**Small right-angle gearbox with a hollow output shaft**

**Who needs it and why**
- Builders of conveyors, gates, mixers and packaging machines need a slow drive that slides onto the machine's own shaft.
- It is a low-price catalogue product. Cost matters a great deal.
- Volume: 30,000 a year.

**What it must do**
- Turn a 0.12 kW, 1,400 rpm motor into 12 to 16 rpm at the output, in both directions.
- Deliver 12 Nm continuously and carry 800 N across the end of the output shaft.
- Run 5,000 hours at full torque without maintenance.
- Hold the load at rest on ordinary machines. Hoists are excluded.
- Keep total rotary play at the output under 1 degree.

**Size, mass and surroundings**
- At most 100 mm wide along the output axis, 115 mm along the motor axis and 130 mm high.
- At most 1.3 kg.
- Damp rooms, 0 to 40 °C, mounted in any position, with no oil leaks.
- The box must still slide off the driven shaft after years of use.

**What it fits**
- Motor: IEC 63 B14. Face 90 mm; spigot 60 mm, 2.5 mm high; four M5 on a 75 mm circle; shaft 11 x 23 mm with a 4 mm key.
- Driven shaft: 14 mm, with a 5 mm key to DIN 6885, passing through.
- Machine frame, on either side: 50 h8 centring ring, 2 mm high; four M6 on a 65 mm circle, on the vertical and horizontal lines through the output; screws up to 9 mm deep. The two screw faces are 60 mm apart.
- A smaller motor face will follow. The rest of the box should carry over.

**Our shop**
- We cast and machine metal and cut gears.
- We cannot grind a thread, and our gear hobber feeds only straight across the blank.

---

**What the numbers ask for**

I size for 15 Nm and 1,000 N, a quarter above the brief. At 14 rpm, 15 Nm is 22 W. The motor gives 120 W / 147 rad/s = 0.82 Nm, so there is torque to spare even at poor efficiency. The hard cases are tooth load, heat, and thrust along the worm in both directions.

**One thread, one hundred teeth**

A single-start worm and 100 teeth give 14 rpm in one stage. Two starts on the same wheel would give 28 rpm, outside the range. They would also double the tangent of the lead angle to 0.10, close to the standing friction of about 0.12, so the load might creep back. With one start the tangent is 0.05.

The frame sets the wheel's upper limit. M6 holes on a 65 mm circle leave a 29.5 mm radius inside them, and I keep the wheel's opening within that, so that screw holes drilled right through a cover stay outside the oil space. Module 0.6 has a tip radius of about 30.6 mm and does not pass. Module 0.4 is too weak: its thrust is 15 Nm / 20 mm = 750 N, and one tooth 0.68 mm thick and 8 mm wide would see 138 MPa in shear. Module 0.5 gives 15 Nm / 25.03 mm = 600 N on 0.84 x 8 mm, or 89 MPa with one tooth taking everything. I allow 92 MPa in tin bronze. A margin of 3% is too thin to vouch for 15 Nm before the teeth are tested for strength; at 12 Nm they see 71 MPa.

The worm's pitch diameter is 9.94 mm, which puts the axes 30 mm apart. A 14 mm worm would be stiffer, but its flatter thread drops efficiency from about 40% to 32% at a running friction of 0.07. At 40%, input power is 55 W and heat is 33 W.

**Teeth that wrap the worm**

A wheel cut straight across is what our hobber can make, but it touches the worm only at points. I throat the wheel so that its teeth wrap 96 degrees of the worm and touch along lines. Contact pressure is then about 350 MPa by estimate, still to be tested. The price is high: without a hob of the worm's size and a radial feed, each wheel needs about an hour of five-axis milling.

The rim is CuSn12 bronze, turned from spun-cast tube. It is pressed onto the shaft with 0.04 mm nominal interference on diameter, over a 5 x 5 x 14 key. If the press fit slipped, the key would see 1,071 N on 2 x 9 mm, or 60 MPa. An all-bronze shaft and wheel would spend costly metal where no tooth runs.

**Getting the motor close**

A separate coupling needs a stub on the worm as well as the motor's 23 mm shaft. That adds about 20 mm and breaks the 115 mm limit. Instead the worm's front end is a 20 mm quill, bored for the motor shaft and key. Its nose stops 3 mm behind the motor face, clear of the 2.5 mm spigot.

The worm is 31CrMoV9 steel, turned from bar. We cannot grind the thread after a quench, so it is nitrided, which needs no quench, and its flanks are polished. Seats are ground.

**Thrust both ways, room to grow**

Two opposed thrust bearings, one at each end, would lose their setting: over 64 mm and 60 K, aluminium grows 0.04 mm more than steel. So the rear 6201 takes thrust both ways, held by shoulders, shims and retaining rings. The front 6804 carries radial load and has 0.5 mm free on each side. Both are shielded and greased, because oil does not reach the upper one when the worm stands upright.

**A shaft that comes off again**

The hollow shaft is 304 stainless, against rust in the bore. It runs in two 6905 bearings, 30 mm between centres. With 1,000 N at its end, 27.5 mm from the middle, the nearer bearing takes 1,000 x 42.5 / 30 = 1,417 N. The mesh adds at most about 350 N. The static rating is 4,300 N. One shim centres the wheel under the worm; the other sets the end play.

**A case that opens on one side**

A case split down the wheel's mid-plane would put the joint across both worm bearing seats. I use one housing with a 56 mm opening and a side cover. The 52.6 mm wheel goes through it. The cover's spigot centres it and carries an O-ring, squeezed 23% (1.5 mm cord in a 1.15 mm gap).

The motor flange is separate, so a smaller motor face with the same 11 mm shaft changes that piece only. It has its own spigot and a 0.5 mm fibre gasket, cut on a steel-rule die.

The three castings weigh about 0.5 kg in A380 aluminium. In iron they would add 0.8 kg and miss the mass limit. At 30,000 a year die casting repays its dies, and it gives the cooling ribs and lightening slots without machining. It asks for 1 to 2 degrees of draft, cored bores and stock on machined faces. The worm tunnel is cored by a slide from each end; its two seats are then bored from their own ends, so the fixture must locate both from the finished wheel bore.

**Bought parts**

Bearings, lip seals, rear cap, O-ring, rings, shims, key and screws are catalogue items. The input seal is fluororubber; the output seals are nitrile. The eight case screws get thread-locking sealant.

**Order of assembly**

1. Key, rim and output bearings go on the shaft. Shim and wheel go into the housing.
2. The cover follows, with its shim and O-ring.
3. The bare worm slides in from the motor side 4 mm above its place, over the wheel, and drops into mesh.
4. Its bearings are pressed on, front then rear, then shims and rings.
5. Gasket, motor flange, seals and cap follow.
6. After a leak test, 30 ml of synthetic oil goes in through the open output bearing, and the last seal closes it.

**Check against the brief**

- Speed: met, 14 rpm.
- Torque, 12 Nm: sized for 15 Nm; tooth strength, contact and wear to be tested. A jam is the weak spot: at its rated torque the motor already pushes 0.82 x 100 x 0.4 = 33 Nm, and more as it stalls, so for a machine that can jam the catalogue prescribes a torque limiter, set to 15 Nm, between the driven shaft and the load.
- Side load, 800 N: bearings and shaft hold 1,000 N by calculation (the 25/14 mm shaft sees 12,500 Nmm / 1,383 mm³ = 9 MPa, and 304 yields at 190 MPa, which leaves ample room for the keyway); the castings, and tooth contact under this load, are to be tested.
- 5,000 hours: to be tested. The rear worm bearing is estimated at 7,000 hours at 15 Nm. The bronze wears first.
- Holding at rest: to be tested. Vibration can defeat it. For a gate or sloping conveyor whose load could creep back onto someone, the catalogue therefore prescribes a motor with a spring-applied brake. The brake is part of the builder's motor and leaves the box as it is; at rest, 15 Nm at the output puts at most 15 / 100 = 0.15 Nm on it. If such a machine can also jam, the catalogue prescribes a friction type of torque limiter, which holds again after it slips; one that disengages would cut the load off from the brake.
- Play under 1 degree: to be tested. Tooth backlash is 0.12 mm, up to 0.16 mm with the axes 0.05 mm too far apart; worm float adds up to 0.10 mm. Together, 0.26 / 25.03 is 36 minutes, before the play inside the bearings.
- Size: met, 90 x 102.5 x 114 mm.
- Mass: met, 1.15 kg calculated.
- Damp rooms: corrosion of the bare aluminium and zinc-plated screws is to be tested.
- Sealing, any position, 0 to 40 °C: to be tested. With the output shaft upright, its upper bearing is open and stands above the oil; either can be the upper one, so both must be packed with grease, a step the build order still lacks. There is no breather, so pressure rises when warm; the oil's temperature at 33 W of heat needs a test too. We cannot impregnate castings, so the leak test must sort out porous ones. The wall between the opening and the reliefs for over-long M6 screws is only 1.3 mm, and 0.7 mm at the opening's chamfer.
- Sliding off after years: to be tested; the bore needs grease at fitting.
- Motor, shaft and frame: met. The motor's 60 mm spigot has a 60.03 x 3.5 mm recess, with four holes on 75 mm; the bores are 11 and 14 mm, with 4 and 5 mm keyways; the frame rings are 49.97 x 2 mm, with M6 on 65 mm and screw faces 60 mm apart. The housing has 10 mm of M6 thread, and the cover's lugs are 10 mm thick. The lower two motor screws need a ball-end key.
- Smaller motor face: open. The separate flange is enough only if the motor shaft stays 11 mm; the next standard size, IEC 56, has a 9 mm shaft and needs another worm too. The buyer must name the motor.
- Low price: missed with today's machines. An hour of milling per wheel is 30,000 hours a year. Series work needs the matching hob and a hobber with radial feed; the wheel's drawing stays the same.

design.py (build123d, millimetres) builds the pieces and their assembly, and ends with product, the parts list, where each made piece names the folder of its shop programs. Its other words: bodies: what moves as one, the first standing still; joins: how the copies of a body hold; joints: a tree, each at 0 in the pose drawn; flexible: thin and springy; couples: gears, screws, belts and cables; order: each copy with the way it comes from, and how far; show: about six seconds of the product at work; stands: false if it is held, hung or bolted down; mounted: what a wall, door or bench holds; yearly: how many are made in a year; spec: the ratings, loads, sizes and flows of such a product; fills: oil, gas, sand, potting or vacuum in a vessel, not drawn; tolerances: datums, sizes and fits that matter, by piece.

FILE: design.py
"""Worm gearbox, size 030, 100:1, with an IEC 63 B14 input and a 14 mm stainless hollow output."""
from functools import cache
from math import atan2, cos, degrees, hypot, pi, radians, sin, tan

from build123d import *


# Die castings
DRAFT, DEEP_DRAFT, CORE_DRAFT = 1, 1.5, 2
STOCK, END_STOCK, BORE_STOCK = 0.5, 0.75, 0.3
BLEND, SMALL_BLEND, FINE_BLEND = 1, 0.8, 0.6

# Gears
CENTRES = 30
MODULE, TEETH, PRESSURE_ANGLE, LEAD_ANGLE, BACKLASH = 0.5, 100, 20, 2.9, 0.12
TOOTH_GAIN = 0.05  # the bronze teeth are thickened at the cost of the steel thread
PITCH = pi * MODULE / cos(radians(LEAD_ANGLE))
WHEEL_R = TEETH * PITCH / (2 * pi)
WORM_R = CENTRES - WHEEL_R
DEDENDUM = 1.25 * MODULE
ROOT_GAP = PITCH / 2 + TOOTH_GAIN + BACKLASH - 2 * DEDENDUM * tan(radians(PRESSURE_ANGLE))

# Bought parts: bore, outside, width
OUTPUT_BEARING, FRONT_BEARING, REAR_BEARING = (25, 42, 9), (20, 32, 7), (12, 32, 10)  # 6905, 6804-2Z, 6201-2Z
RACE_GAP, RACE_R = 0.25, 0.7
OUTPUT_SEAL, INPUT_SEAL = (25, 40, 7), (20, 30, 7)  # DIN 3760
SEAL_PRESS = 0.1  # the rubber cases of seals and cap are this much over size, on the radius
SHAFT_R, OUTPUT_SEAT_R = OUTPUT_BEARING[0] / 2, OUTPUT_BEARING[1] / 2
QUILL_R, FRONT_SEAT_R = FRONT_BEARING[0] / 2, FRONT_BEARING[1] / 2
TAIL_R, REAR_SEAT_R = REAR_BEARING[0] / 2, REAR_BEARING[1] / 2
OUTPUT_SEAL_R, INPUT_SEAL_R = OUTPUT_SEAL[1] / 2, INPUT_SEAL[1] / 2
BORE_RING_T, BORE_GROOVE_R, BORE_GROOVE_W = 1.2, 16.85, 1.3  # DIN 472, 32 x 1.2
SHAFT_RING_T, SHAFT_GROOVE_R, SHAFT_GROOVE_W = 1, 5.75, 1.1  # DIN 471, 12 x 1
BORE_RING, SHAFT_RING = (-3.2, -5.4, 2.5), (1.8, 3.3, 1.7)  # band, lug, hole
RING_PLAY = 0.02  # between a ring and the flank that it bears on
SHIM, BORE_SHIM, SHAFT_SHIM = (35, 42, 0.3), (22, 32, 0.2), (12, 18, 0.2)  # DIN 988, chosen at assembly in steps of 0.05
END_PLAY, CAP_W = 0.02, 5
ORING_BORE, ORING_CORD = 53, 1.5
TIGHT, PLAY = 0.005, 0.015  # on the radius: k6 journals; spigots, centring rings and the bores that take the motor
TRACK_STEP = 0.04  # on the radius: seal tracks lie within h11 below the journals, so that the bearings pass clear of them
EDGE, COUNTERSINK = 0.5, 0.3

# Housing: x along the output, y along the worm, origin in the middle of the wheel
AXIS_HEIGHT, CHAMBER_HALF = 39, 14.5
RIB_PITCH, RIB_GAP, SOLE = 9, 7.3, 2
RIB_ROOT_R, RIB_END, RIB_TOP = 30.3, 3, 11
TUNNEL_R, SPINE_W = 17.5, 3
FRONT_HALF, FRONT_CREST, FRONT_CORNER = 20.5, 23.5, 3
FRONT_FACE = -45
REAR_HALF, REAR_CREST, REAR_CORNER, REAR_FACE = 19.2, 21, 2, 40
SLOPE = 42
PANEL_H, PANEL_DEPTH, PANEL_MARGIN = 13, 0.7, 2.5
CHEEK_R, DISH_RIM_X, DISH_X, BOSS_R = 38.6, 15, 16.5, 28.5
CHEEK_X = 22
JOINT_X, JOINT_R, SPOTFACE_R, OPENING_R, OPENING_X, FLOOR_X = 20, 37, 39, 28, 8, 10
TUNNEL_CORE_R, REAR_SHOULDER, FRONT_SEAT_Y = 14, 23, -32.5
REAR_POCKET_X, REAR_POCKET_Z, REAR_POCKET_D, REAR_POCKET_DEPTH = 14.8, 14.8, 4.6, 15
LUG_PIN_D, FLANGE_PIN_D, COVER_PIN_D, LONG_PIN, SHORT_PIN = 4.6, 3.9, 3, 19.5, 6.5
CHEEK_SLOTS = 45, 135
DIMPLE, DIMPLE_DEPTH, DIMPLE_ANGLES = 4, 2.5, (45, 135)
BOLT_ROOM_D, BOLT_ROOM = 6.4, 2.5  # for the tips of bolts that pass through the cover's lugs
DRAIN_R, DRAIN_ANGLE, DRAIN_D, DRAIN_L = 13, -32, 8, 27
NOTCH_X, NOTCH_Z, NOTCH_W, NOTCH_H = 12.5, 6, 7, 8

LUG_X, LUG_CIRCLE, LUG_TIP, LUG_TAPER, HUB_R = 30, 65, 13, 10, 25.6
RING_R, RING_X, MOUTH_R, MOUTH_X, SEAL_X = 25, 32, 21, 28, 27
BEARING_X = 19.5
SLOT_R, SLOT_W, SLOT_T, SLOT_SPREAD, SLOT_X = 24, 5, 3, 9, 22
COLLAR_X = BEARING_X - OUTPUT_BEARING[2]
SHOULDER_X = BEARING_X + SHIM[2] + END_PLAY / 2  # one shim centres the wheel under the worm, the other sets the end play

# Tapped holes: size, pitch, depth of thread, depth drilled
LUG_TAP, FLANGE_TAP, COVER_TAP = (6, 1, 10, 12.5), (5, 0.8, 9.5, 11.5), (4, 0.7, 9.2, 10.5)

# Side cover
COVER_T, COVER_SPIGOT_X, COVER_HOLE, COVER_SCREW_ANGLE = 4, 10, 4.5, 24
GLAND_X, GLAND_W, GLAND_R = 17, 2, 26.85

# Motor flange, IEC 63 B14: depths from the motor's face
MOTOR_FACE = -62.5
FLANGE_R, FLANGE_T, FLANGE_EDGE, MOTOR_CIRCLE, MOTOR_HOLE = 45, 8.5, 1, 75, 6
MOTOR_SEAT_D, MOTOR_SEAT = 10, 5  # sunk seats, so that the motor's ISO 4762 M5x12 go in ahead of the lugs
RECESS_R, RECESS_DEPTH, WELL_R, WELL_DEPTH = 30, 3.5, 28.5, 4.5
POCKET_IN, POCKET_OUT, POCKET_DEPTH, SPOKE_W = 33.3, 41.5, 5, 14
SCREW_SQUARE, SCREW_HOLE, COUNTERBORE, SCREW_SEAT = 31, 5.5, 9.5, 9.5
EJECTOR_CIRCLE, EJECTOR_D, EJECTOR_DEPTH, EJECTOR_ANGLE = 37, 4, 0.15, 22
GASKET_T, GASKET_BORE = 0.5, 32.2
FLANGE_SPIGOT, THROAT_R, SEAL_FLOOR, PAD_BLEND = 5, 13.5, 12, 6
PAD_DEPTH = FRONT_FACE - GASKET_T - MOTOR_FACE
FLANGE_END = PAD_DEPTH + FLANGE_SPIGOT

# Worm: places along y
WORM_NOSE = MOTOR_FACE + 3  # clears the 2.5 high spigot of an IEC 63 B14 motor
NOSE_R, NOSE_TAPER, WORM_KEY_ANGLE = 9.2, 2, 20
INPUT_BORE, INPUT_KEY, INPUT_KEY_TOP = 11, 4, 7.3  # IEC 63 shaft, DIN 6885 key
CHIP_Y, CHIP_W, CHIP_R, PILOT, PILOT_END = -39, 3, 7.7, 10.5, -35
FRONT_SHOULDER, SHOULDER_R, SHOULDER_W, CONE_L, SHANK_R = -33, 11, 3, 7, 8
THREAD_HALF, RELIEF_W, RELIEF_R, RELIEF_RAMP = 9, 3.5, 4.25, 6
TRACK_END, WORM_TAIL = -41, 36.5
WORM_LIFT = 4  # the worm goes in this far above its place, over the wheel, and is lowered into mesh
THREAD_TURNS = int(THREAD_HALF / PITCH) + 2  # each way from the middle
RING_Y = REAR_SHOULDER + REAR_BEARING[2]
BORE_GROOVE_Y = RING_Y + BORE_SHIM[2] + BORE_RING_T + RING_PLAY - BORE_GROOVE_W
SHAFT_GROOVE_Y = RING_Y + SHAFT_SHIM[2] + SHAFT_RING_T + RING_PLAY - SHAFT_GROOVE_W

# Hollow shaft and wheel rim
SHAFT_HALF, BORE_EDGE, SEAL_LEAD, KEY_TOOTH = 27.5, 1, 1, 8
OUTPUT_BORE, OUTPUT_KEY, OUTPUT_KEY_TOP = 14, 5, 9.3  # DIN 6885 key
REAMED_BORE = OUTPUT_BORE + 0.01  # closes to 14 H7 under the pressed rim
COLLAR_R, RIM_BORE_R, RIM_PRESS = 15.2, 14, 0.02  # 28 H7/t6
RIM_KEY, RIM_KEY_L, RIM_KEY_FLOOR, RIM_KEY_TOP = 5, 14, 11, 16.3  # DIN 6885 key, opposite the bore's keyway
FACE_W, RIM_R, RIM_HUB_W, RIM_HUB_R = 8, 26.3, 16, 20
RIM_THROAT, WRAP = WORM_R - MODULE, 96  # radius and angle at which the teeth wrap the worm
WHEEL_ANGLE = 90 - (90 + WORM_KEY_ANGLE + 360 * KEY_TOOTH) / TEETH  # a tooth stands in the thread's gap

SIDE = Plane.YZ
FAR_SIDE = Plane((0, 0, 0), x_dir=(0, -1, 0), z_dir=(-1, 0, 0))
TUNNEL = Plane((0, 0, CENTRES), x_dir=(1, 0, 0), z_dir=(0, 1, 0))
KEY_SEAT = Plane((-RIM_KEY_FLOOR, 0, 0), x_dir=(0, 0, 1), z_dir=(-1, 0, 0))


def polar(r, angle):
    return r * cos(radians(angle)), r * sin(radians(angle))


def lean(length, angle=CORE_DRAFT):
    return length * tan(radians(angle))


def drill_point(d):
    return lean(d / 2, 20)


CORNERS = (1, -1), (1, 1), (-1, 1), (-1, -1)
LUG_HOLES = [polar(LUG_CIRCLE / 2, a) for a in range(0, 360, 90)]
MOTOR_HOLES = [polar(MOTOR_CIRCLE / 2, a) for a in range(45, 360, 90)]
FLANGE_SCREWS = [(u * SCREW_SQUARE / 2, v * SCREW_SQUARE / 2) for u, v in CORNERS]
COVER_SCREWS = [polar(LUG_CIRCLE / 2, a + way * COVER_SCREW_ANGLE) for a in (0, 180) for way in (-1, 1)]


def turned(profile, plane=Plane.XY):
    """A profile of (radius, height) revolved about the plane's normal; a third number rounds that corner."""
    with BuildPart() as body:
        with BuildSketch(Plane.XZ) as section:
            Polygon(*[point[:2] for point in profile], align=None)
            for r, z, *corner in profile:
                if corner:
                    fillet(section.vertices().sort_by_distance((r, z, 0))[0], *corner)
        revolve(axis=Axis.Z)
    return plane * body.part


def inside_corners(part):
    """The sharp edges at which a die's steel would stand out."""
    sides = {}
    for face in part.faces():
        for edge in face.edges():
            sides.setdefault(edge, []).append(face.normal_at(edge @ 0.5))
    return [edge for edge, (a, *b) in sides.items() if b and a.dot(b[0]) < 0.9 and part.is_inside(edge @ 0.5 + (a - b[0]) * 0.02)]


def tapped_hole(d, pitch, thread, drilled):
    """A countersunk blind thread, down from z = 0."""
    core = d - pitch
    return turned([(0, 0), (d / 2 + COUNTERSINK, 0), (d / 2, -COUNTERSINK), (d / 2, -thread), (core / 2, -thread),
                   (core / 2, -drilled), (0, -drilled - drill_point(core))])


def core_pins(plane, places, d, depth):
    """Tapered pins that reach from the plane into the casting, against its normal."""
    pin = turned([(0, 1), (d / 2 + lean(1), 1), (d / 2 - lean(depth), -depth, SMALL_BLEND), (0, -depth)])
    return [plane * Pos(*place) * pin for place in places]


def hub_and_lugs(foot):
    """The hub with four tapered lugs, as cast; the cheek's rim trims their tips."""
    reach = CHEEK_R + 3
    root, tip = LUG_TIP / 2 + lean(CHEEK_R, LUG_TAPER), LUG_TIP / 2 - lean(reach - CHEEK_R, LUG_TAPER)
    with BuildPart() as star:
        with BuildSketch(Plane.XY.offset(foot)):
            with PolarLocations(0, 4):
                Polygon((0, -root), (reach, -tip), (reach, tip), (0, root), align=None)
        extrude(amount=LUG_X + STOCK - foot, taper=DRAFT)
        top = RING_X + STOCK
        add(turned([(0, foot), (HUB_R + lean(top - foot, DRAFT), foot), (HUB_R, top), (0, top)]))
    return star.part


def cheek_rim():
    top = RING_X + 1
    return turned([(0, 0), (CHEEK_R + lean(CHAMBER_HALF, DRAFT), 0), (CHEEK_R - lean(top - CHAMBER_HALF, DRAFT), top), (0, top)])


def cheek():
    """The housing's closed side: raised above the axis, dished round the bearing boss below it."""
    foot, reach = CHAMBER_HALF - 1, CHEEK_R + 8
    with BuildPart() as side:
        add(turned([(0, foot), (reach, foot), (reach, DISH_RIM_X), (BOSS_R + lean(CHEEK_X - DISH_X), DISH_X),
                    (BOSS_R, CHEEK_X), (0, CHEEK_X)]))
        with BuildSketch(Plane.XY.offset(foot)):
            Rectangle(2 * reach + 2, reach + 1, align=(Align.CENTER, Align.MIN))
        extrude(amount=CHEEK_X - foot)
        add(hub_and_lugs(foot))
        add(cheek_rim(), mode=Mode.INTERSECT)
        fillet(inside_corners(side.part), BLEND)
        rim = side.edges().filter_by(lambda edge: hypot((edge @ 0.5).X, (edge @ 0.5).Y) > CHEEK_R - 0.4)
        fillet([edge for edge in rim if DISH_RIM_X < (edge @ 0.5).Z < LUG_X and abs((edge @ 0.5).Y) > 0.01], SMALL_BLEND)
    return SIDE * side.part


def block(end, half, crest, corner, edge):
    """A squared end of the worm tunnel, with its sloping back and a sunk panel in each flank."""
    toe, face = crest - lean(half, SLOPE), end + END_STOCK
    with BuildPart() as body:
        with BuildSketch(SIDE):
            Polygon((toe, CENTRES - half - lean(face - toe)), (face, CENTRES - half), (face, CENTRES + half),
                    (crest, CENTRES + half), (toe, CENTRES), align=None)
        extrude(amount=half, taper=DRAFT)
        fillet(body.faces().sort_by(Axis.X)[-1].edges().sort_by(Axis.Z)[::4], corner)
        fillet(body.faces().sort_by(Axis.X)[-1].edges().sort_by(Axis.Z)[-2], edge)
        with BuildSketch(SIDE.offset(half)):
            with Locations((0, CENTRES)):
                RectangleRounded(end - PANEL_MARGIN, PANEL_H, BLEND, align=(Align.MIN, Align.CENTER))
        extrude(amount=-PANEL_DEPTH, taper=10, mode=Mode.SUBTRACT)
        mirror(about=SIDE)
    return body.part


def worm_tunnel():
    with BuildPart() as tunnel:
        add(block(-FRONT_FACE, FRONT_HALF, FRONT_CREST, FRONT_CORNER, BLEND / 2), rotation=(0, 0, 180))
        add(block(REAR_FACE, REAR_HALF, REAR_CREST, REAR_CORNER, 1.5 * BLEND))
        with BuildSketch(TUNNEL.rotated((0, 90, 0))):
            Circle(TUNNEL_R)
        extrude(amount=FRONT_CREST, both=True)
        fillet([edge for edge in inside_corners(tunnel.part) if abs((edge @ 0.5).X) < TUNNEL_R], BLEND)
        with BuildSketch(Plane.XZ):  # spine
            with Locations((0, CENTRES + REAR_HALF - 0.1)):
                Trapezoid(SPINE_W + 1, 3, 80, align=(Align.CENTER, Align.MAX))
        extrude(amount=FRONT_CREST, both=True)
    return tunnel.part


@cache
def housing_outside():
    with BuildPart() as body:
        with BuildSketch(SIDE):  # wheel chamber
            RegularPolygon(AXIS_HEIGHT, 8, major_radius=False, rotation=22.5)
            split(bisect_by=Plane.XZ.offset(-CENTRES + 3))
        extrude(amount=CHAMBER_HALF, both=True, taper=DRAFT)
        add(worm_tunnel())
        add(cheek())
        top = JOINT_X + END_STOCK  # the cover's seat
        add(turned([(0, 0), (JOINT_R + lean(top, DRAFT), 0), (JOINT_R, top), (0, top)], FAR_SIDE))
        corners = ShapeList(edge for edge in inside_corners(body.part) if edge.length > 22 and (edge @ 0.5).Z > CENTRES)
        spine, rims = corners.sort_by(Axis.Z)[-2:], corners.filter_by(GeomType.LINE, reverse=True)
        fillet(spine + rims, FINE_BLEND)
    return body.part


@cache
def rib_gaps():
    """The three gaps between the cooling ribs at the rear; those at the front are their mirror image."""
    sole, mouth = SOLE - AXIS_HEIGHT, 1 - FRONT_FACE
    with BuildPart() as gaps:
        with BuildSketch(Plane.XZ.offset(-mouth)):
            with Locations((0, (RIB_TOP + sole) / 2)), GridLocations(RIB_PITCH, 0, 3, 1):
                RectangleRounded(RIB_GAP, RIB_TOP - sole, 2)
        extrude(amount=mouth - RIB_END, taper=DEEP_DRAFT)
        Cylinder(RIB_ROOT_R, 2 * CHAMBER_HALF, rotation=(0, -90, 0), mode=Mode.SUBTRACT)
        fillet(gaps.edges().filter_by(lambda edge: abs(hypot((edge @ 0.5).Y, (edge @ 0.5).Z) - RIB_ROOT_R) < 0.01), BLEND)
        with BuildSketch(Plane.XZ.offset(-mouth)):  # notch that thins the root of the side lug
            with Locations((NOTCH_X, NOTCH_Z)):
                RectangleRounded(NOTCH_W, NOTCH_H, 2)
        extrude(amount=mouth - RIB_ROOT_R + 1, taper=DEEP_DRAFT)
    return gaps.part


def slot_cores(start, end, angles):
    """Pairs of blades that thin the casting round a bearing seat; the seat stays whole, with a web behind it."""
    with BuildPart() as blade:
        with BuildSketch(Plane.XY.offset(start)):
            with Locations((SLOT_R, 0)):
                SlotOverall(SLOT_W, SLOT_T, rotation=90)
        extrude(amount=end - start, taper=CORE_DRAFT)
        fillet(blade.edges().group_by(Axis.Z)[-1], SMALL_BLEND)
    return [Rot(0, 0, angle + way * SLOT_SPREAD) * blade.part for angle in angles for way in (-1, 1)]


def seat_core(start):
    # the bearing seat from z = start, and blind slots under each lug
    seat, shoulder = OUTPUT_SEAT_R - BORE_STOCK, BEARING_X - STOCK
    with BuildPart() as core:
        add(turned([(0, start), (seat, start), (seat - lean(shoulder - start), shoulder, SMALL_BLEND), (0, shoulder)]))
        add(slot_cores(start, SLOT_X, range(0, 360, 90)))
    return core.part


def mouth_core():
    """Cores the seal seat from outside."""
    seal, mouth, shoulder, top = OUTPUT_SEAL_R - BORE_STOCK, MOUTH_R - STOCK, BEARING_X - STOCK, RING_X + STOCK
    return turned([(0, shoulder), (seal - lean(MOUTH_X - shoulder), shoulder), (seal, MOUTH_X),
                   (mouth - lean(top - MOUTH_X), MOUTH_X + 1), (mouth, top), (0, top)])


def chamber_core():
    # the wheel chamber and the bearing seat, with more slots that thin the cheek
    r, mouth = OPENING_R - BORE_STOCK, -JOINT_X - 1
    floor = r - lean(FLOOR_X - mouth, DEEP_DRAFT)
    with BuildPart() as core:
        add(turned([(0, mouth), (r, mouth), (floor, FLOOR_X, BLEND / 2), (0, FLOOR_X)]))
        add(seat_core(FLOOR_X))
        add(slot_cores(FLOOR_X, BEARING_X, CHEEK_SLOTS))
    return core.part


def tunnel_core():
    # the worm tunnel, with a channel that drains oil back past the front bearing
    front, rear, shoulder, r = FRONT_FACE - 1, REAR_FACE + 1, REAR_SHOULDER + STOCK, REAR_SEAT_R - 0.25
    with BuildPart() as core:
        add(turned([(0, front), (FRONT_SEAT_R - 0.25, front), (TUNNEL_CORE_R, shoulder),
                    (r - lean(rear - shoulder, 1.2), shoulder), (r, rear), (0, rear)], TUNNEL))
        add(core_pins(-TUNNEL.offset(FRONT_FACE), [polar(DRAIN_R, DRAIN_ANGLE)], DRAIN_D, DRAIN_L))
    return core.part


def housing_pins():
    # cored leads for the threads, and pockets that lighten heavy corners; those beside a cover screw are short
    front, rear, joint = -TUNNEL.offset(FRONT_FACE), TUNNEL.offset(REAR_FACE), FAR_SIDE.offset(JOINT_X)
    *pockets, short_pocket = [(u * REAR_POCKET_X, -v * REAR_POCKET_Z) for u, v in CORNERS]
    *leads, short_lead = FLANGE_SCREWS
    dimples = [polar(LUG_CIRCLE / 2, a) for a in DIMPLE_ANGLES]
    return (core_pins(SIDE.offset(LUG_X), LUG_HOLES, LUG_PIN_D, LUG_TAP[3]),
            core_pins(joint, COVER_SCREWS, COVER_PIN_D, SHORT_PIN) + core_pins(joint, dimples, DIMPLE, DIMPLE_DEPTH)
            + core_pins(joint, LUG_HOLES, BOLT_ROOM_D, BOLT_ROOM),
            core_pins(front, leads, FLANGE_PIN_D, LONG_PIN) + core_pins(front, [short_lead], FLANGE_PIN_D, FLANGE_TAP[3]),
            core_pins(rear, pockets, REAR_POCKET_D, REAR_POCKET_DEPTH) + core_pins(rear, [short_pocket], REAR_POCKET_D, SHORT_PIN))


@cache
def housing_casting():
    with BuildPart() as casting:
        add(housing_outside())
        add([rib_gaps(), rib_gaps().mirror(Plane.XZ)], mode=Mode.SUBTRACT)
        add([SIDE * chamber_core(), SIDE * mouth_core()], mode=Mode.SUBTRACT)
        add(tunnel_core(), mode=Mode.SUBTRACT)
        for pins in housing_pins():
            add(pins, mode=Mode.SUBTRACT)
    return casting.part


def mounting_cuts(start, plane=Plane.XY):
    """What is machined off each side: bearing seat from x = start to its shoulder, seal seat, mouth, centring ring and lug faces."""
    ring = RING_R - PLAY
    return turned([(0, start), (OUTPUT_SEAT_R + EDGE, start), (OUTPUT_SEAT_R, start + EDGE), (OUTPUT_SEAT_R, SHOULDER_X),
                   (OUTPUT_SEAL_R, SHOULDER_X), (OUTPUT_SEAL_R, MOUTH_X - EDGE), (OUTPUT_SEAL_R + EDGE, MOUTH_X), (MOUTH_R, MOUTH_X),
                   (MOUTH_R, RING_X - EDGE), (MOUTH_R + EDGE, RING_X), (ring - EDGE, RING_X), (ring, RING_X - EDGE),
                   (ring, LUG_X), (SPOTFACE_R, LUG_X), (SPOTFACE_R, RING_X + 1), (0, RING_X + 1)], plane)


def make_housing():
    with BuildPart() as housing:
        add(housing_casting())
        add(mounting_cuts(FLOOR_X, SIDE), mode=Mode.SUBTRACT)
        # seat and opening for the cover
        add(turned([(0, OPENING_X), (OPENING_R, OPENING_X), (OPENING_R, JOINT_X - 1), (OPENING_R + lean(1, 30), JOINT_X),
                    (SPOTFACE_R, JOINT_X), (SPOTFACE_R, LUG_X), (0, LUG_X)], FAR_SIDE), mode=Mode.SUBTRACT)
        # both ends of the tunnel are faced and bored
        for face, r, floor, way in (FRONT_FACE, FRONT_SEAT_R, FRONT_SEAT_Y, -1), (REAR_FACE, REAR_SEAT_R, REAR_SHOULDER, 1):
            add(turned([(0, floor), (r, floor), (r, face - way * EDGE), (r + EDGE, face), (2 * FRONT_HALF, face),
                        (2 * FRONT_HALF, face + way), (0, face + way)], TUNNEL), mode=Mode.SUBTRACT)
        with BuildSketch(TUNNEL.offset(BORE_GROOVE_Y)):
            Circle(BORE_GROOVE_R)
        extrude(amount=BORE_GROOVE_W, mode=Mode.SUBTRACT)
        for face, places, tap in ((SIDE.offset(LUG_X), LUG_HOLES, LUG_TAP), (FAR_SIDE.offset(JOINT_X), COVER_SCREWS, COVER_TAP),
                                  (-TUNNEL.offset(FRONT_FACE), FLANGE_SCREWS, FLANGE_TAP)):
            hole = tapped_hole(*tap)
            with Locations(face), Locations(*places):
                add(hole, mode=Mode.SUBTRACT)
    return housing.part


def cover_casting():
    joint, back, end, r = JOINT_X - STOCK, JOINT_X + COVER_T, COVER_SPIGOT_X - STOCK, OPENING_R + 0.4
    with BuildPart() as casting:
        add(turned([(0, joint), (JOINT_R, joint), (JOINT_R - lean(back - joint), back), (0, back)]))
        add(hub_and_lugs(joint))
        fillet([edge for edge in inside_corners(casting.part) if edge.center().Z > back - 0.1], BLEND)
        add(cheek_rim(), mode=Mode.INTERSECT)
        add(turned([(0, end), (r, end), (r + lean(joint - end), joint, SMALL_BLEND),
                    (r + 2, joint), (r + 2, JOINT_X), (0, JOINT_X)]))
        add([seat_core(end), mouth_core()], mode=Mode.SUBTRACT)
        add(core_pins(Plane.XY.offset(LUG_X), LUG_HOLES, LUG_PIN_D, 8), mode=Mode.SUBTRACT)
    return casting.part


def make_side_cover():  # repeats the housing's mounting face
    r, gland = OPENING_R - PLAY, (GLAND_X - GLAND_W / 2, GLAND_X + GLAND_W / 2)
    with BuildPart() as cover:
        add(cover_casting())
        add(mounting_cuts(COVER_SPIGOT_X), mode=Mode.SUBTRACT)
        add(turned([(0, 0), (0, COVER_SPIGOT_X), (r - EDGE, COVER_SPIGOT_X), (r, COVER_SPIGOT_X + EDGE), (r, gland[0]), (GLAND_R, gland[0]),
                    (GLAND_R, gland[1]), (r, gland[1]), (r, JOINT_X), (SPOTFACE_R, JOINT_X), (SPOTFACE_R, 0)]), mode=Mode.SUBTRACT)
        with Locations((0, 0, LUG_X)):
            with Locations(*LUG_HOLES):
                CounterSinkHole(LUG_TAP[0] / 2, LUG_TAP[0] / 2 + COUNTERSINK, counter_sink_angle=90)
            with Locations(*COVER_SCREWS):
                Hole(COVER_HOLE / 2)
    return cover.part


def flange_core():
    """All that is cored from the motor side: recess, bore, four pockets, four counterbores and the ejectors' marks."""
    seal, end = INPUT_SEAL_R - 0.4, FLANGE_END + STOCK
    with BuildPart() as core:
        with BuildSketch(Plane.XY.offset(-STOCK)) as pockets:
            Circle(POCKET_OUT)
            Circle(POCKET_IN, mode=Mode.SUBTRACT)
            for angle in 45, -45:
                Rectangle(2 * FLANGE_R, SPOKE_W, rotation=angle, mode=Mode.SUBTRACT)
            fillet(pockets.vertices(), 1.6)
        extrude(amount=POCKET_DEPTH + STOCK, taper=2 * CORE_DRAFT)
        fillet(core.edges().group_by(Axis.Z)[-1], BLEND)
        add(turned([(0, -STOCK), (RECESS_R - 0.4, -STOCK), (RECESS_R - 0.7, RECESS_DEPTH - STOCK, 0.6), (WELL_R, RECESS_DEPTH - STOCK),
                    (WELL_R - EDGE, WELL_DEPTH, SMALL_BLEND), (seal, WELL_DEPTH), (seal - 0.4, SEAL_FLOOR - STOCK, SMALL_BLEND),
                    (THROAT_R - 0.4, SEAL_FLOOR - STOCK), (THROAT_R - 0.8, end), (0, end)]))
        add(core_pins(-Plane.XY.offset(WELL_DEPTH), FLANGE_SCREWS, COUNTERBORE - 0.8, SCREW_SEAT - STOCK - WELL_DEPTH))
        with BuildSketch(Plane.XY.offset(WELL_DEPTH)):
            with PolarLocations(EJECTOR_CIRCLE / 2, 4, EJECTOR_ANGLE):
                Circle(EJECTOR_D / 2)
        extrude(amount=EJECTOR_DEPTH)
    return core.part


def flange_casting():
    spigot, pad, end = FRONT_SEAT_R + STOCK, PAD_DEPTH + STOCK, FLANGE_END + STOCK
    with BuildPart() as casting:
        add(turned([(0, -STOCK), (FLANGE_R, -STOCK), (FLANGE_R - lean(FLANGE_T + STOCK, DEEP_DRAFT), FLANGE_T, BLEND), (0, FLANGE_T)]))
        with BuildSketch(Plane.XY.offset(FLANGE_T)):  # pad and spigot
            RectangleRounded(2 * FRONT_HALF, 2 * FRONT_HALF, FRONT_CORNER)
        extrude(amount=pad - FLANGE_T, taper=CORE_DRAFT)
        fillet(inside_corners(casting.part), PAD_BLEND)
        add(turned([(0, PAD_DEPTH), (spigot + 2, PAD_DEPTH), (spigot + 2, pad), (spigot + lean(FLANGE_SPIGOT), pad, SMALL_BLEND),
                    (spigot, end), (0, end)]))
        add(flange_core(), mode=Mode.SUBTRACT)
        add(core_pins(Plane.XY.offset(FLANGE_T), MOTOR_HOLES, MOTOR_SEAT_D, FLANGE_T - MOTOR_SEAT), mode=Mode.SUBTRACT)
    return casting.part


def make_motor_flange():
    spigot, recess, out = FRONT_SEAT_R - PLAY, RECESS_R + PLAY, FLANGE_R + 1
    with BuildPart() as flange:
        add(flange_casting())
        # motor face, centring recess and seal seat
        add(turned([(0, -1), (out, -1), (out, FLANGE_EDGE + 1), (FLANGE_R - FLANGE_EDGE, 0), (recess + EDGE, 0), (recess, EDGE),
                    (recess, RECESS_DEPTH), (INPUT_SEAL_R + EDGE, RECESS_DEPTH), (INPUT_SEAL_R + EDGE, WELL_DEPTH),
                    (INPUT_SEAL_R, WELL_DEPTH + EDGE), (INPUT_SEAL_R, SEAL_FLOOR), (THROAT_R, SEAL_FLOOR), (THROAT_R, FLANGE_END),
                    (0, FLANGE_END)]), mode=Mode.SUBTRACT)
        # gasket face and spigot
        add(turned([(0, FLANGE_END), (spigot - EDGE, FLANGE_END), (spigot, FLANGE_END - EDGE), (spigot, PAD_DEPTH), (out, PAD_DEPTH),
                    (out, FLANGE_END + 1), (0, FLANGE_END + 1)]), mode=Mode.SUBTRACT)
        with Locations(-Plane.XY):
            with Locations(*MOTOR_HOLES):
                Hole(MOTOR_HOLE / 2)
            with Locations(*FLANGE_SCREWS):
                CounterBoreHole(SCREW_HOLE / 2, COUNTERBORE / 2, SCREW_SEAT)
    return flange.part


def make_flange_gasket():
    with BuildPart() as gasket:
        with BuildSketch():
            RectangleRounded(2 * FRONT_HALF, 2 * FRONT_HALF, FRONT_CORNER)
            Circle(GASKET_BORE / 2, mode=Mode.SUBTRACT)
            with Locations(*FLANGE_SCREWS):
                Circle(SCREW_HOLE / 2, mode=Mode.SUBTRACT)
        extrude(amount=GASKET_T)
    return gasket.part


def worm_outline(stock=0):
    """The worm's turned outside from nose to tail, with stock on the seal track and both journals."""
    track, quill, tail = QUILL_R - TRACK_STEP + stock, QUILL_R + TIGHT + stock, TAIL_R + TIGHT + stock
    tip, neck = WORM_R + MODULE, THREAD_HALF + RELIEF_W
    waist = [(SHANK_R, -neck - RELIEF_RAMP), (RELIEF_R, -neck), (RELIEF_R, -THREAD_HALF), (tip, lean(tip - RELIEF_R, 60) - THREAD_HALF)]
    return [(NOSE_R, WORM_NOSE), (track, WORM_NOSE + NOSE_TAPER), (track, TRACK_END), (quill, TRACK_END + EDGE), (quill, FRONT_SHOULDER),
            (SHOULDER_R, FRONT_SHOULDER), (SHOULDER_R, FRONT_SHOULDER + SHOULDER_W), (SHANK_R, FRONT_SHOULDER + SHOULDER_W + CONE_L),
            *waist, *[(r, -z) for r, z in waist[::-1]],
            (SHANK_R, REAR_SHOULDER), (tail, REAR_SHOULDER), (tail, WORM_TAIL - EDGE), (tail - EDGE, WORM_TAIL)]


def make_worm():
    bore, root, depth = INPUT_BORE / 2 + PLAY, WORM_R - DEDENDUM, 2.5 * MODULE
    with BuildPart() as groove:  # one turn of the right-hand thread
        with BuildLine():
            Helix(PITCH, PITCH, WORM_R)
        with BuildSketch(Plane.XZ):
            half = ROOT_GAP / 2 + lean(depth, PRESSURE_ANGLE)
            Polygon((root, -ROOT_GAP / 2), (root + depth, -half), (root + depth, half), (root, ROOT_GAP / 2), align=None)
        sweep(is_frenet=True)
    with BuildPart() as worm:
        add(turned([*worm_outline(), (0, WORM_TAIL), (0, PILOT_END + drill_point(PILOT)),
                    (PILOT / 2, PILOT_END), (PILOT / 2, CHIP_Y + CHIP_W), (CHIP_R, CHIP_Y + CHIP_W), (CHIP_R, CHIP_Y), (bore, CHIP_Y),
                    (bore, WORM_NOSE + EDGE), (bore + EDGE, WORM_NOSE)]))
        with BuildSketch(Plane.XY.offset(SHAFT_GROOVE_Y)):
            Circle(SHANK_R)
            Circle(SHAFT_GROOVE_R, mode=Mode.SUBTRACT)
        extrude(amount=SHAFT_GROOVE_W, mode=Mode.SUBTRACT)
        with BuildSketch(Plane.XY.offset(WORM_NOSE)):
            Rectangle(INPUT_KEY_TOP, INPUT_KEY, align=(Align.MIN, Align.CENTER))
        extrude(amount=CHIP_Y - WORM_NOSE, mode=Mode.SUBTRACT)
        for turn in range(-THREAD_TURNS, THREAD_TURNS):
            with Locations((0, 0, turn * PITCH)):
                add(groove.part, mode=Mode.SUBTRACT)
    return worm.part


def make_hollow_shaft():
    journal, track, seat, bore = SHAFT_R + TIGHT, SHAFT_R - TRACK_STEP, RIM_BORE_R + RIM_PRESS, REAMED_BORE / 2
    end = [(journal, COLLAR_X), (journal, BEARING_X), (track, BEARING_X), (track, SHAFT_HALF - SEAL_LEAD), (track - EDGE, SHAFT_HALF),
           (bore + BORE_EDGE, SHAFT_HALF), (bore, SHAFT_HALF - BORE_EDGE)]
    middle = [(seat - EDGE / 2, -COLLAR_X), (seat, SEAL_LEAD - COLLAR_X), (seat, RIM_HUB_W / 2),  # the wheel's seat and shoulder
              (COLLAR_R, RIM_HUB_W / 2), (COLLAR_R, COLLAR_X)]
    with BuildPart() as shaft:
        add(turned(middle + end + [(r, -z) for r, z in end[::-1]]))
        with BuildSketch():
            Rectangle(OUTPUT_KEY_TOP, OUTPUT_KEY, align=(Align.MIN, Align.CENTER))
        extrude(amount=SHAFT_HALF, both=True, mode=Mode.SUBTRACT)
        add(KEY_SEAT * make_wheel_key(), mode=Mode.SUBTRACT)
    return shaft.part


def make_wheel_key():  # DIN 6885 A
    with BuildPart() as key:
        with BuildSketch():
            SlotOverall(RIM_KEY_L, RIM_KEY)
        extrude(amount=RIM_KEY)
    return key.part


def gap_flank(reach, angle, way):
    """A point of the flank that the worm's thread generates as it rolls through the wheel, at `reach` and `angle` about the worm's axis."""
    depth, z = polar(reach, angle)
    r = CENTRES - depth

    def swept(roll):
        up, along = polar(r, roll)
        thread = (PITCH / 2 - TOOTH_GAIN) / 2 + lean(WORM_R - hypot(z, CENTRES - up), PRESSURE_ANGLE)
        return radians(roll) + (thread + way * PITCH * atan2(z, CENTRES - up) / (2 * pi) - along) / WHEEL_R

    return r, way * r * max(swept(step / 10) for step in range(-100, 200)), z


def make_wheel_rim():  # a throated worm wheel
    with BuildPart() as gap:
        for angle in range(-WRAP // 2, WRAP // 2 + 1, WRAP // 6):
            reaches = [WORM_R + MODULE - k * DEDENDUM * cos(radians(angle)) for k in range(3)]
            rising, falling = ([gap_flank(reach, angle, way) for reach in reaches] for way in (-1, 1))
            depth, z = polar(WORM_R + DEDENDUM, angle)
            with BuildLine(mode=Mode.PRIVATE) as section:
                ThreePointArc(*rising)
                Line(rising[-1], falling[-1])
                ThreePointArc(*falling[::-1])
                ThreePointArc(falling[0], (CENTRES - depth, PITCH * angle / 360, z), rising[0])
            add(Face(section.wire()))
        loft()
    with BuildPart() as rim:
        Cylinder(RIM_R, FACE_W)
        Torus(CENTRES, RIM_THROAT, mode=Mode.SUBTRACT)
        Cylinder(RIM_HUB_R, RIM_HUB_W)
        Hole(RIM_BORE_R)
        chamfer(rim.faces().sort_by(Axis.Z)[-1].inner_wires()[0].edges(), EDGE)
        with BuildSketch():
            Rectangle(RIM_KEY_TOP, RIM_KEY, align=(Align.MIN, Align.CENTER))
        extrude(amount=RIM_HUB_W, both=True, mode=Mode.SUBTRACT)
        with PolarLocations(0, TEETH, 180 / TEETH):
            add(gap.part, mode=Mode.SUBTRACT)
    return rim.part


def make_inner_ring(bore, outside, width):
    r = bore / 2 + 0.16 * (outside - bore)
    with BuildPart() as ring:
        add(turned([(bore / 2, 0), (r, 0), (r, width), (bore / 2, width)]))
        with Locations((0, 0, width / 2)):
            Torus(r + RACE_GAP, RACE_R + 2 * PLAY, mode=Mode.SUBTRACT)
    return ring.part


def make_outer_ring(bore, outside, width):
    r, rim = bore / 2 + 0.16 * (outside - bore) + RACE_GAP, outside / 2
    with BuildPart() as ring:
        add(turned([(r, 0), (rim - 0.3, 0), (rim, 0.3), (rim, width - 0.3), (rim - 0.3, width), (r, width)]))
        with Locations((0, 0, width / 2)):
            Torus(r, RACE_R)
    return ring.part


def make_seal(bore, outside, width):
    """A lip seal with its closed back on z = 0 and its sprung lip, drawn into the shaft, toward -z."""
    r, rim = bore / 2, outside / 2 + SEAL_PRESS
    return turned([(rim - 0.4, 0), (rim, -0.4), (rim, 0.8 - width), (rim - 0.3, -width), (rim - 1.3, -width), (rim - 1.3, -1.8),
                   (r + 1.8, -1.8), (r + 2.2, 1 - width), (r + 0.8, 1 - width), (r - 0.2, 2 - width), (r + 0.7, -2.2), (r, -1.5),
                   (r, -1.1), (r + 1.2, -0.3), (r + 1.8, -0.3), (r + 2.2, -0.7), (r + 2.8, -0.7), (r + 3.2, 0)])


def make_rear_cap():  # a steel cup in a thin skin of rubber
    r = REAR_SEAT_R + SEAL_PRESS
    return turned([(0, 0), (r - 0.3, 0), (r, -0.3), (r, 0.6 - CAP_W), (r - 0.3, -CAP_W), (r - 1.3, -CAP_W), (r - 1.3, -1.2), (0, -1.2)])


def make_circlip(groove, thickness, band, lug, hole):
    """A retaining ring that sits at the groove's radius; band and lugs lie outside that (+) or inside (-)."""
    eye = hole / 2 + 0.75
    with BuildPart() as ring:
        with BuildSketch():
            Circle(max(groove, groove + band))
            Circle(min(groove, groove + band), mode=Mode.SUBTRACT)
            r = groove + lug - (eye if lug > 0 else -eye)
            with Locations(*[polar(r, way * degrees(1.4 * eye / r)) for way in (-1, 1)]):
                Circle(eye)
                Circle(eye / 2, mode=Mode.SUBTRACT)
            Rectangle(2 * groove, eye, align=(Align.MIN, Align.CENTER), mode=Mode.SUBTRACT)
        extrude(amount=thickness)
    return ring.part


def make_shim(bore, outside, thickness):  # DIN 988: bore D12, outside d12
    with BuildPart() as shim:
        Cylinder(outside / 2 - 0.1, thickness, align=(Align.CENTER, Align.CENTER, Align.MIN))
        Hole(bore / 2 + 0.05)
    return shim.part


def make_o_ring():
    with BuildPart() as ring:
        Torus((ORING_BORE + ORING_CORD) / 2, ORING_CORD / 2)
    return ring.part


def make_screw(d, length, head, key):  # ISO 4762
    with BuildPart() as screw:
        add(turned([(0, -length), (0.38 * d, -length), (d / 2, 0.12 * d - length), (d / 2, 0), (head / 2, 0), (head / 2, 0.9 * d),
                    (head / 2 - 0.08 * d, d), (0, d)]))
        with BuildSketch(Plane.XY.offset(d)):
            RegularPolygon(key / 2, 6, major_radius=False)
        extrude(amount=-0.55 * d, mode=Mode.SUBTRACT)
    return screw.part


if __name__ == "__main__":
    centre = Pos(0, 0, AXIS_HEIGHT)
    near, far, tunnel = (centre * plane.location for plane in (SIDE, FAR_SIDE, TUNNEL))
    wheel = near * Rot(0, 0, WHEEL_ANGLE)
    shaft = wheel * Rot(0, 0, 180)
    output_inner, output_outer = make_inner_ring(*OUTPUT_BEARING), make_outer_ring(*OUTPUT_BEARING)
    output_seal, bore_ring = make_seal(*OUTPUT_SEAL), make_circlip(BORE_GROOVE_R, BORE_RING_T, *BORE_RING)
    flange_screw, cover_screw = make_screw(5, 16, 8.5, 4), make_screw(4, 12, 7, 3)
    assembly = Compound(children=[
        centre * make_housing(),  # Housing-1
        far * make_side_cover(),  # Side cover-1
        tunnel * Pos(0, 0, MOTOR_FACE) * make_motor_flange(),  # Motor flange-1
        tunnel * Pos(0, 0, FRONT_FACE - GASKET_T) * make_flange_gasket(),  # Flange gasket-1
        tunnel * Rot(0, 0, -WORM_KEY_ANGLE) * make_worm(),  # Worm-1
        shaft * make_hollow_shaft(),  # Hollow shaft-1
        shaft * KEY_SEAT.location * make_wheel_key(),  # Wheel key-1
        wheel * make_wheel_rim(),  # Wheel rim-1
        *[side * Pos(0, 0, COLLAR_X) * output_inner for side in (near, far)],  # Output bearing inner
        *[side * Pos(0, 0, COLLAR_X) * output_outer for side in (near, far)],  # Output bearing outer
        *[side * Pos(0, 0, SHOULDER_X - SHIM[2]) * make_shim(*SHIM) for side in (near, far)],  # Shim
        tunnel * Pos(0, 0, FRONT_SHOULDER - FRONT_BEARING[2]) * make_inner_ring(*FRONT_BEARING),  # Front bearing inner-1
        tunnel * Pos(0, 0, FRONT_SHOULDER - FRONT_BEARING[2]) * make_outer_ring(*FRONT_BEARING),  # Front bearing outer-1
        tunnel * Pos(0, 0, REAR_SHOULDER) * make_inner_ring(*REAR_BEARING),  # Rear bearing inner-1
        tunnel * Pos(0, 0, REAR_SHOULDER) * make_outer_ring(*REAR_BEARING),  # Rear bearing outer-1
        tunnel * Pos(0, 0, RING_Y) * make_shim(*BORE_SHIM),  # Bore shim-1
        tunnel * Pos(0, 0, RING_Y) * make_shim(*SHAFT_SHIM),  # Shaft shim-1
        tunnel * Pos(0, 0, RING_Y + BORE_SHIM[2]) * bore_ring,  # Bore circlip-1
        tunnel * Pos(0, 0, RING_Y + SHAFT_SHIM[2]) * make_circlip(SHAFT_GROOVE_R, SHAFT_RING_T, *SHAFT_RING),  # Shaft circlip-1
        *[side * Pos(0, 0, SEAL_X) * output_seal for side in (near, far)],  # Output seal
        tunnel * Pos(0, 0, MOTOR_FACE + SEAL_FLOOR - INPUT_SEAL[2]) * Rot(180, 0, 0) * make_seal(*INPUT_SEAL),  # Input seal-1
        tunnel * Pos(0, 0, REAR_FACE) * make_rear_cap(),  # Rear cap-1
        far * Pos(0, 0, GLAND_X) * make_o_ring(),  # Cover O-ring-1
        *[tunnel * Pos(u, v, MOTOR_FACE + SCREW_SEAT) * Rot(180, 0, 0) * flange_screw for u, v in FLANGE_SCREWS],  # Flange screw
        *[far * Pos(u, v, JOINT_X + COVER_T) * cover_screw for u, v in COVER_SCREWS],  # Cover screw
    ])

WORM_HEIGHT = AXIS_HEIGHT + CENTRES
LEFT, RIGHT, FRONT, REAR = [-1, 0, 0], [1, 0, 0], [0, -1, 0], [0, 1, 0]
product = {
    "name": "Worm gearbox 030, 100:1, hollow shaft",
    "yearly": 30000,
    "pieces": {
        "Housing": {"folder": "housing", "material": "aluminium A380", "finish": "aluminium"},
        "Side cover": {"folder": "side_cover", "material": "aluminium A380", "finish": "aluminium"},
        "Motor flange": {"folder": "motor_flange", "material": "aluminium A380", "finish": "aluminium"},
        "Flange gasket": {"folder": "flange_gasket", "material": "vulcanised fibre", "finish": "#8a8d88 card"},
        "Worm": {"folder": "worm", "material": "nitriding steel 31CrMoV9", "finish": "blackened steel"},
        "Hollow shaft": {"folder": "hollow_shaft", "material": "stainless steel 304", "finish": "stainless steel"},
        "Wheel rim": {"folder": "wheel_rim", "material": "bronze CuSn12", "finish": "bronze"},
        "Wheel key": {"bought": f"parallel key DIN 6885 A {RIM_KEY} x {RIM_KEY} x {RIM_KEY_L}", "material": "steel C45", "finish": "steel"},
        "Output bearing inner": {"bought": "BEARING 6905"},
        "Output bearing outer": {"bought": "BEARING 6905"},
        # the worm's bearings are shielded and greased for life: with the worm upright, one stands above the oil
        "Front bearing inner": {"bought": "ball bearing 6804-2Z, 20 x 32 x 7", "material": "bearing steel 100Cr6", "finish": "steel"},
        "Front bearing outer": {"bought": "ball bearing 6804-2Z, 20 x 32 x 7", "material": "bearing steel 100Cr6", "finish": "steel"},
        "Rear bearing inner": {"bought": "ball bearing 6201-2Z, 12 x 32 x 10", "material": "bearing steel 100Cr6", "finish": "steel"},
        "Rear bearing outer": {"bought": "ball bearing 6201-2Z, 12 x 32 x 10", "material": "bearing steel 100Cr6", "finish": "steel"},
        "Bore circlip": {"bought": "circlip DIN 472 32 x 1.2", "material": "spring steel", "finish": "blackened steel", "flexible": True},
        "Shaft circlip": {"bought": "circlip DIN 471 12 x 1", "material": "spring steel", "finish": "blackened steel", "flexible": True},
        **{name: {"bought": "shim ring DIN 988 {} x {} x {}".format(*sizes), "material": "steel DC01", "finish": "steel"}
           for name, sizes in (("Shim", SHIM), ("Bore shim", BORE_SHIM), ("Shaft shim", SHAFT_SHIM))},
        # the seals and the cap have steel cases under their rubber
        "Output seal": {"bought": "radial shaft seal DIN 3760 AS 25 x 40 x 7", "material": "rubber NBR", "finish": "black rubber", "grams": 11},
        "Input seal": {"bought": "radial shaft seal DIN 3760 AS 20 x 30 x 7", "material": "rubber FKM", "finish": "black rubber", "grams": 6},
        "Rear cap": {"bought": "rubber-coated sealing cap 32 x 5", "material": "rubber NBR", "finish": "black rubber", "grams": 6},
        "Cover O-ring": {"bought": f"ORING {ORING_BORE}x{ORING_CORD}", "material": "rubber NBR"},
        # all eight screws go in with thread-locking sealant
        "Flange screw": {"bought": "ISO4762 M5x16", "finish": "zinc steel"},
        "Cover screw": {"bought": "ISO4762 M4x12", "finish": "zinc steel"},
    },
    "bodies": {
        "case": ["Housing-1"],
        "worm": ["Worm-1", "Front bearing inner-1", "Rear bearing inner-1", "Shaft shim-1", "Shaft circlip-1"],
        "wheel": ["Hollow shaft-1", "Wheel key-1", "Wheel rim-1", "Output bearing inner-1", "Output bearing inner-2"],
    },
    "joins": [
        ["Wheel rim-1", "Hollow shaft-1", "press"],
        ["Output bearing inner-1", "Hollow shaft-1", "press"],
        ["Output bearing inner-2", "Hollow shaft-1", "press"],
        ["Front bearing inner-1", "Worm-1", "press"],
        ["Rear bearing inner-1", "Worm-1", "press"],
        ["Shaft circlip-1", "Worm-1", "snap"],
        ["Bore circlip-1", "Housing-1", "snap"],
        ["Output seal-1", "Housing-1", "press"],
        ["Output seal-2", "Side cover-1", "press"],
        ["Input seal-1", "Motor flange-1", "press"],
        ["Rear cap-1", "Housing-1", "press"],
    ],
    "joints": [
        {"name": "input", "type": "hinge", "on": "case", "moves": "worm", "at": [0, 0, WORM_HEIGHT], "axis": REAR},
        {"name": "output", "type": "hinge", "on": "case", "moves": "wheel", "at": [0, 0, AXIS_HEIGHT], "axis": RIGHT},
    ],
    "couples": [{"follows": "output", "drive": "input", "ratio": 1 / TEETH, "between": ["Wheel rim-1", "Worm-1"]}],
    "order": [
        {"put": ["Housing-1"]},
        {"put": ["Shim-1"], "from": LEFT, "travel": 50},
        {"group": "wheel", "steps": [
            {"put": ["Hollow shaft-1"]},
            {"put": ["Wheel key-1"], "from": [0, *polar(1, WHEEL_ANGLE)], "travel": 10},
            {"put": ["Wheel rim-1"], "from": LEFT, "travel": 40},
            {"put": ["Output bearing inner-1", "Output bearing outer-1"], "from": RIGHT, "travel": 25},
            {"put": ["Output bearing inner-2", "Output bearing outer-2"], "from": LEFT, "travel": 25}]},
        {"put": ["@wheel"], "from": LEFT, "travel": 55},
        {"group": "cover", "steps": [
            {"put": ["Side cover-1"]},
            {"put": ["Shim-2"], "from": RIGHT, "travel": 15},  # stuck in with grease
            {"put": ["Cover O-ring-1"], "from": RIGHT, "travel": 15}]},
        {"put": ["@cover"], "from": LEFT, "travel": 25},
        {"put": [f"Cover screw-{n}" for n in range(1, 5)], "from": LEFT, "travel": 20},
        {"put": ["Worm-1"], "path": [[0, 0, WORM_LIFT], [0, -90, 0]]},
        {"put": ["Front bearing inner-1", "Front bearing outer-1"], "from": FRONT, "travel": 30},  # the worm's tail stands on the anvil
        {"put": ["Rear bearing inner-1", "Rear bearing outer-1"], "from": REAR, "travel": 25},  # and now its nose
        {"put": ["Shaft shim-1", "Bore shim-1"], "from": REAR, "travel": 15},
        {"put": ["Shaft circlip-1"], "from": REAR, "travel": 15},
        {"put": ["Bore circlip-1"], "from": REAR, "travel": 15},
        {"put": ["Output seal-2"], "from": LEFT, "travel": 15},
        {"put": ["Flange gasket-1"], "from": FRONT, "travel": 20},
        {"put": ["Motor flange-1"], "from": FRONT, "travel": 25},
        {"put": [f"Flange screw-{n}" for n in range(1, 5)], "from": FRONT, "travel": 30},
        {"put": ["Input seal-1"], "from": FRONT, "travel": 15},
        {"put": ["Rear cap-1"], "from": REAR, "travel": 10},
        {"put": ["Output seal-1"], "from": RIGHT, "travel": 15},  # after the oil, which goes in through the open bearing under it
    ],
    "show": [{"move": {"input": 720}, "seconds": 2, "steady": True}, {"move": {"input": 180 * TEETH}, "seconds": 4.5, "steady": True}],
    "fills": [{"in": "Housing-1", "of": "synthetic oil", "litres": 0.03}],
    "tolerances": {"Hollow shaft": {"features": [{"at": [0, 0, 0], "d": REAMED_BORE, "size": "H6"}]}},
    "stands": False,
    "mounted": ["Housing-1"],
    "spec": {
        "size": [2 * FLANGE_R, REAR_FACE - MOTOR_FACE, WORM_HEIGHT + FLANGE_R],
        "grams": 1150,
        "mates": [["Motor flange-1", "IEC 63 B14 input", [0, MOTOR_FACE, WORM_HEIGHT], FRONT],
                  ["Worm-1", "keyed hub 11"], ["Hollow shaft-1", "keyed hub 14"],
                  ["Housing-1", "PCD 65"], ["Side cover-1", "PCD 65"]],
        "work": [{"drive": "input", "by": "motor", "out": "output", "travel": 360 / TEETH, "newtons": 15000, "rated": 820}],
        "loads": [{"joint": "output", "newton_metres": 15},
                  {"on": "Hollow shaft-1", "newtons": 1000, "way": [0, 0, -1], "at": [SHAFT_HALF, 0, AXIS_HEIGHT]}],
    },
}
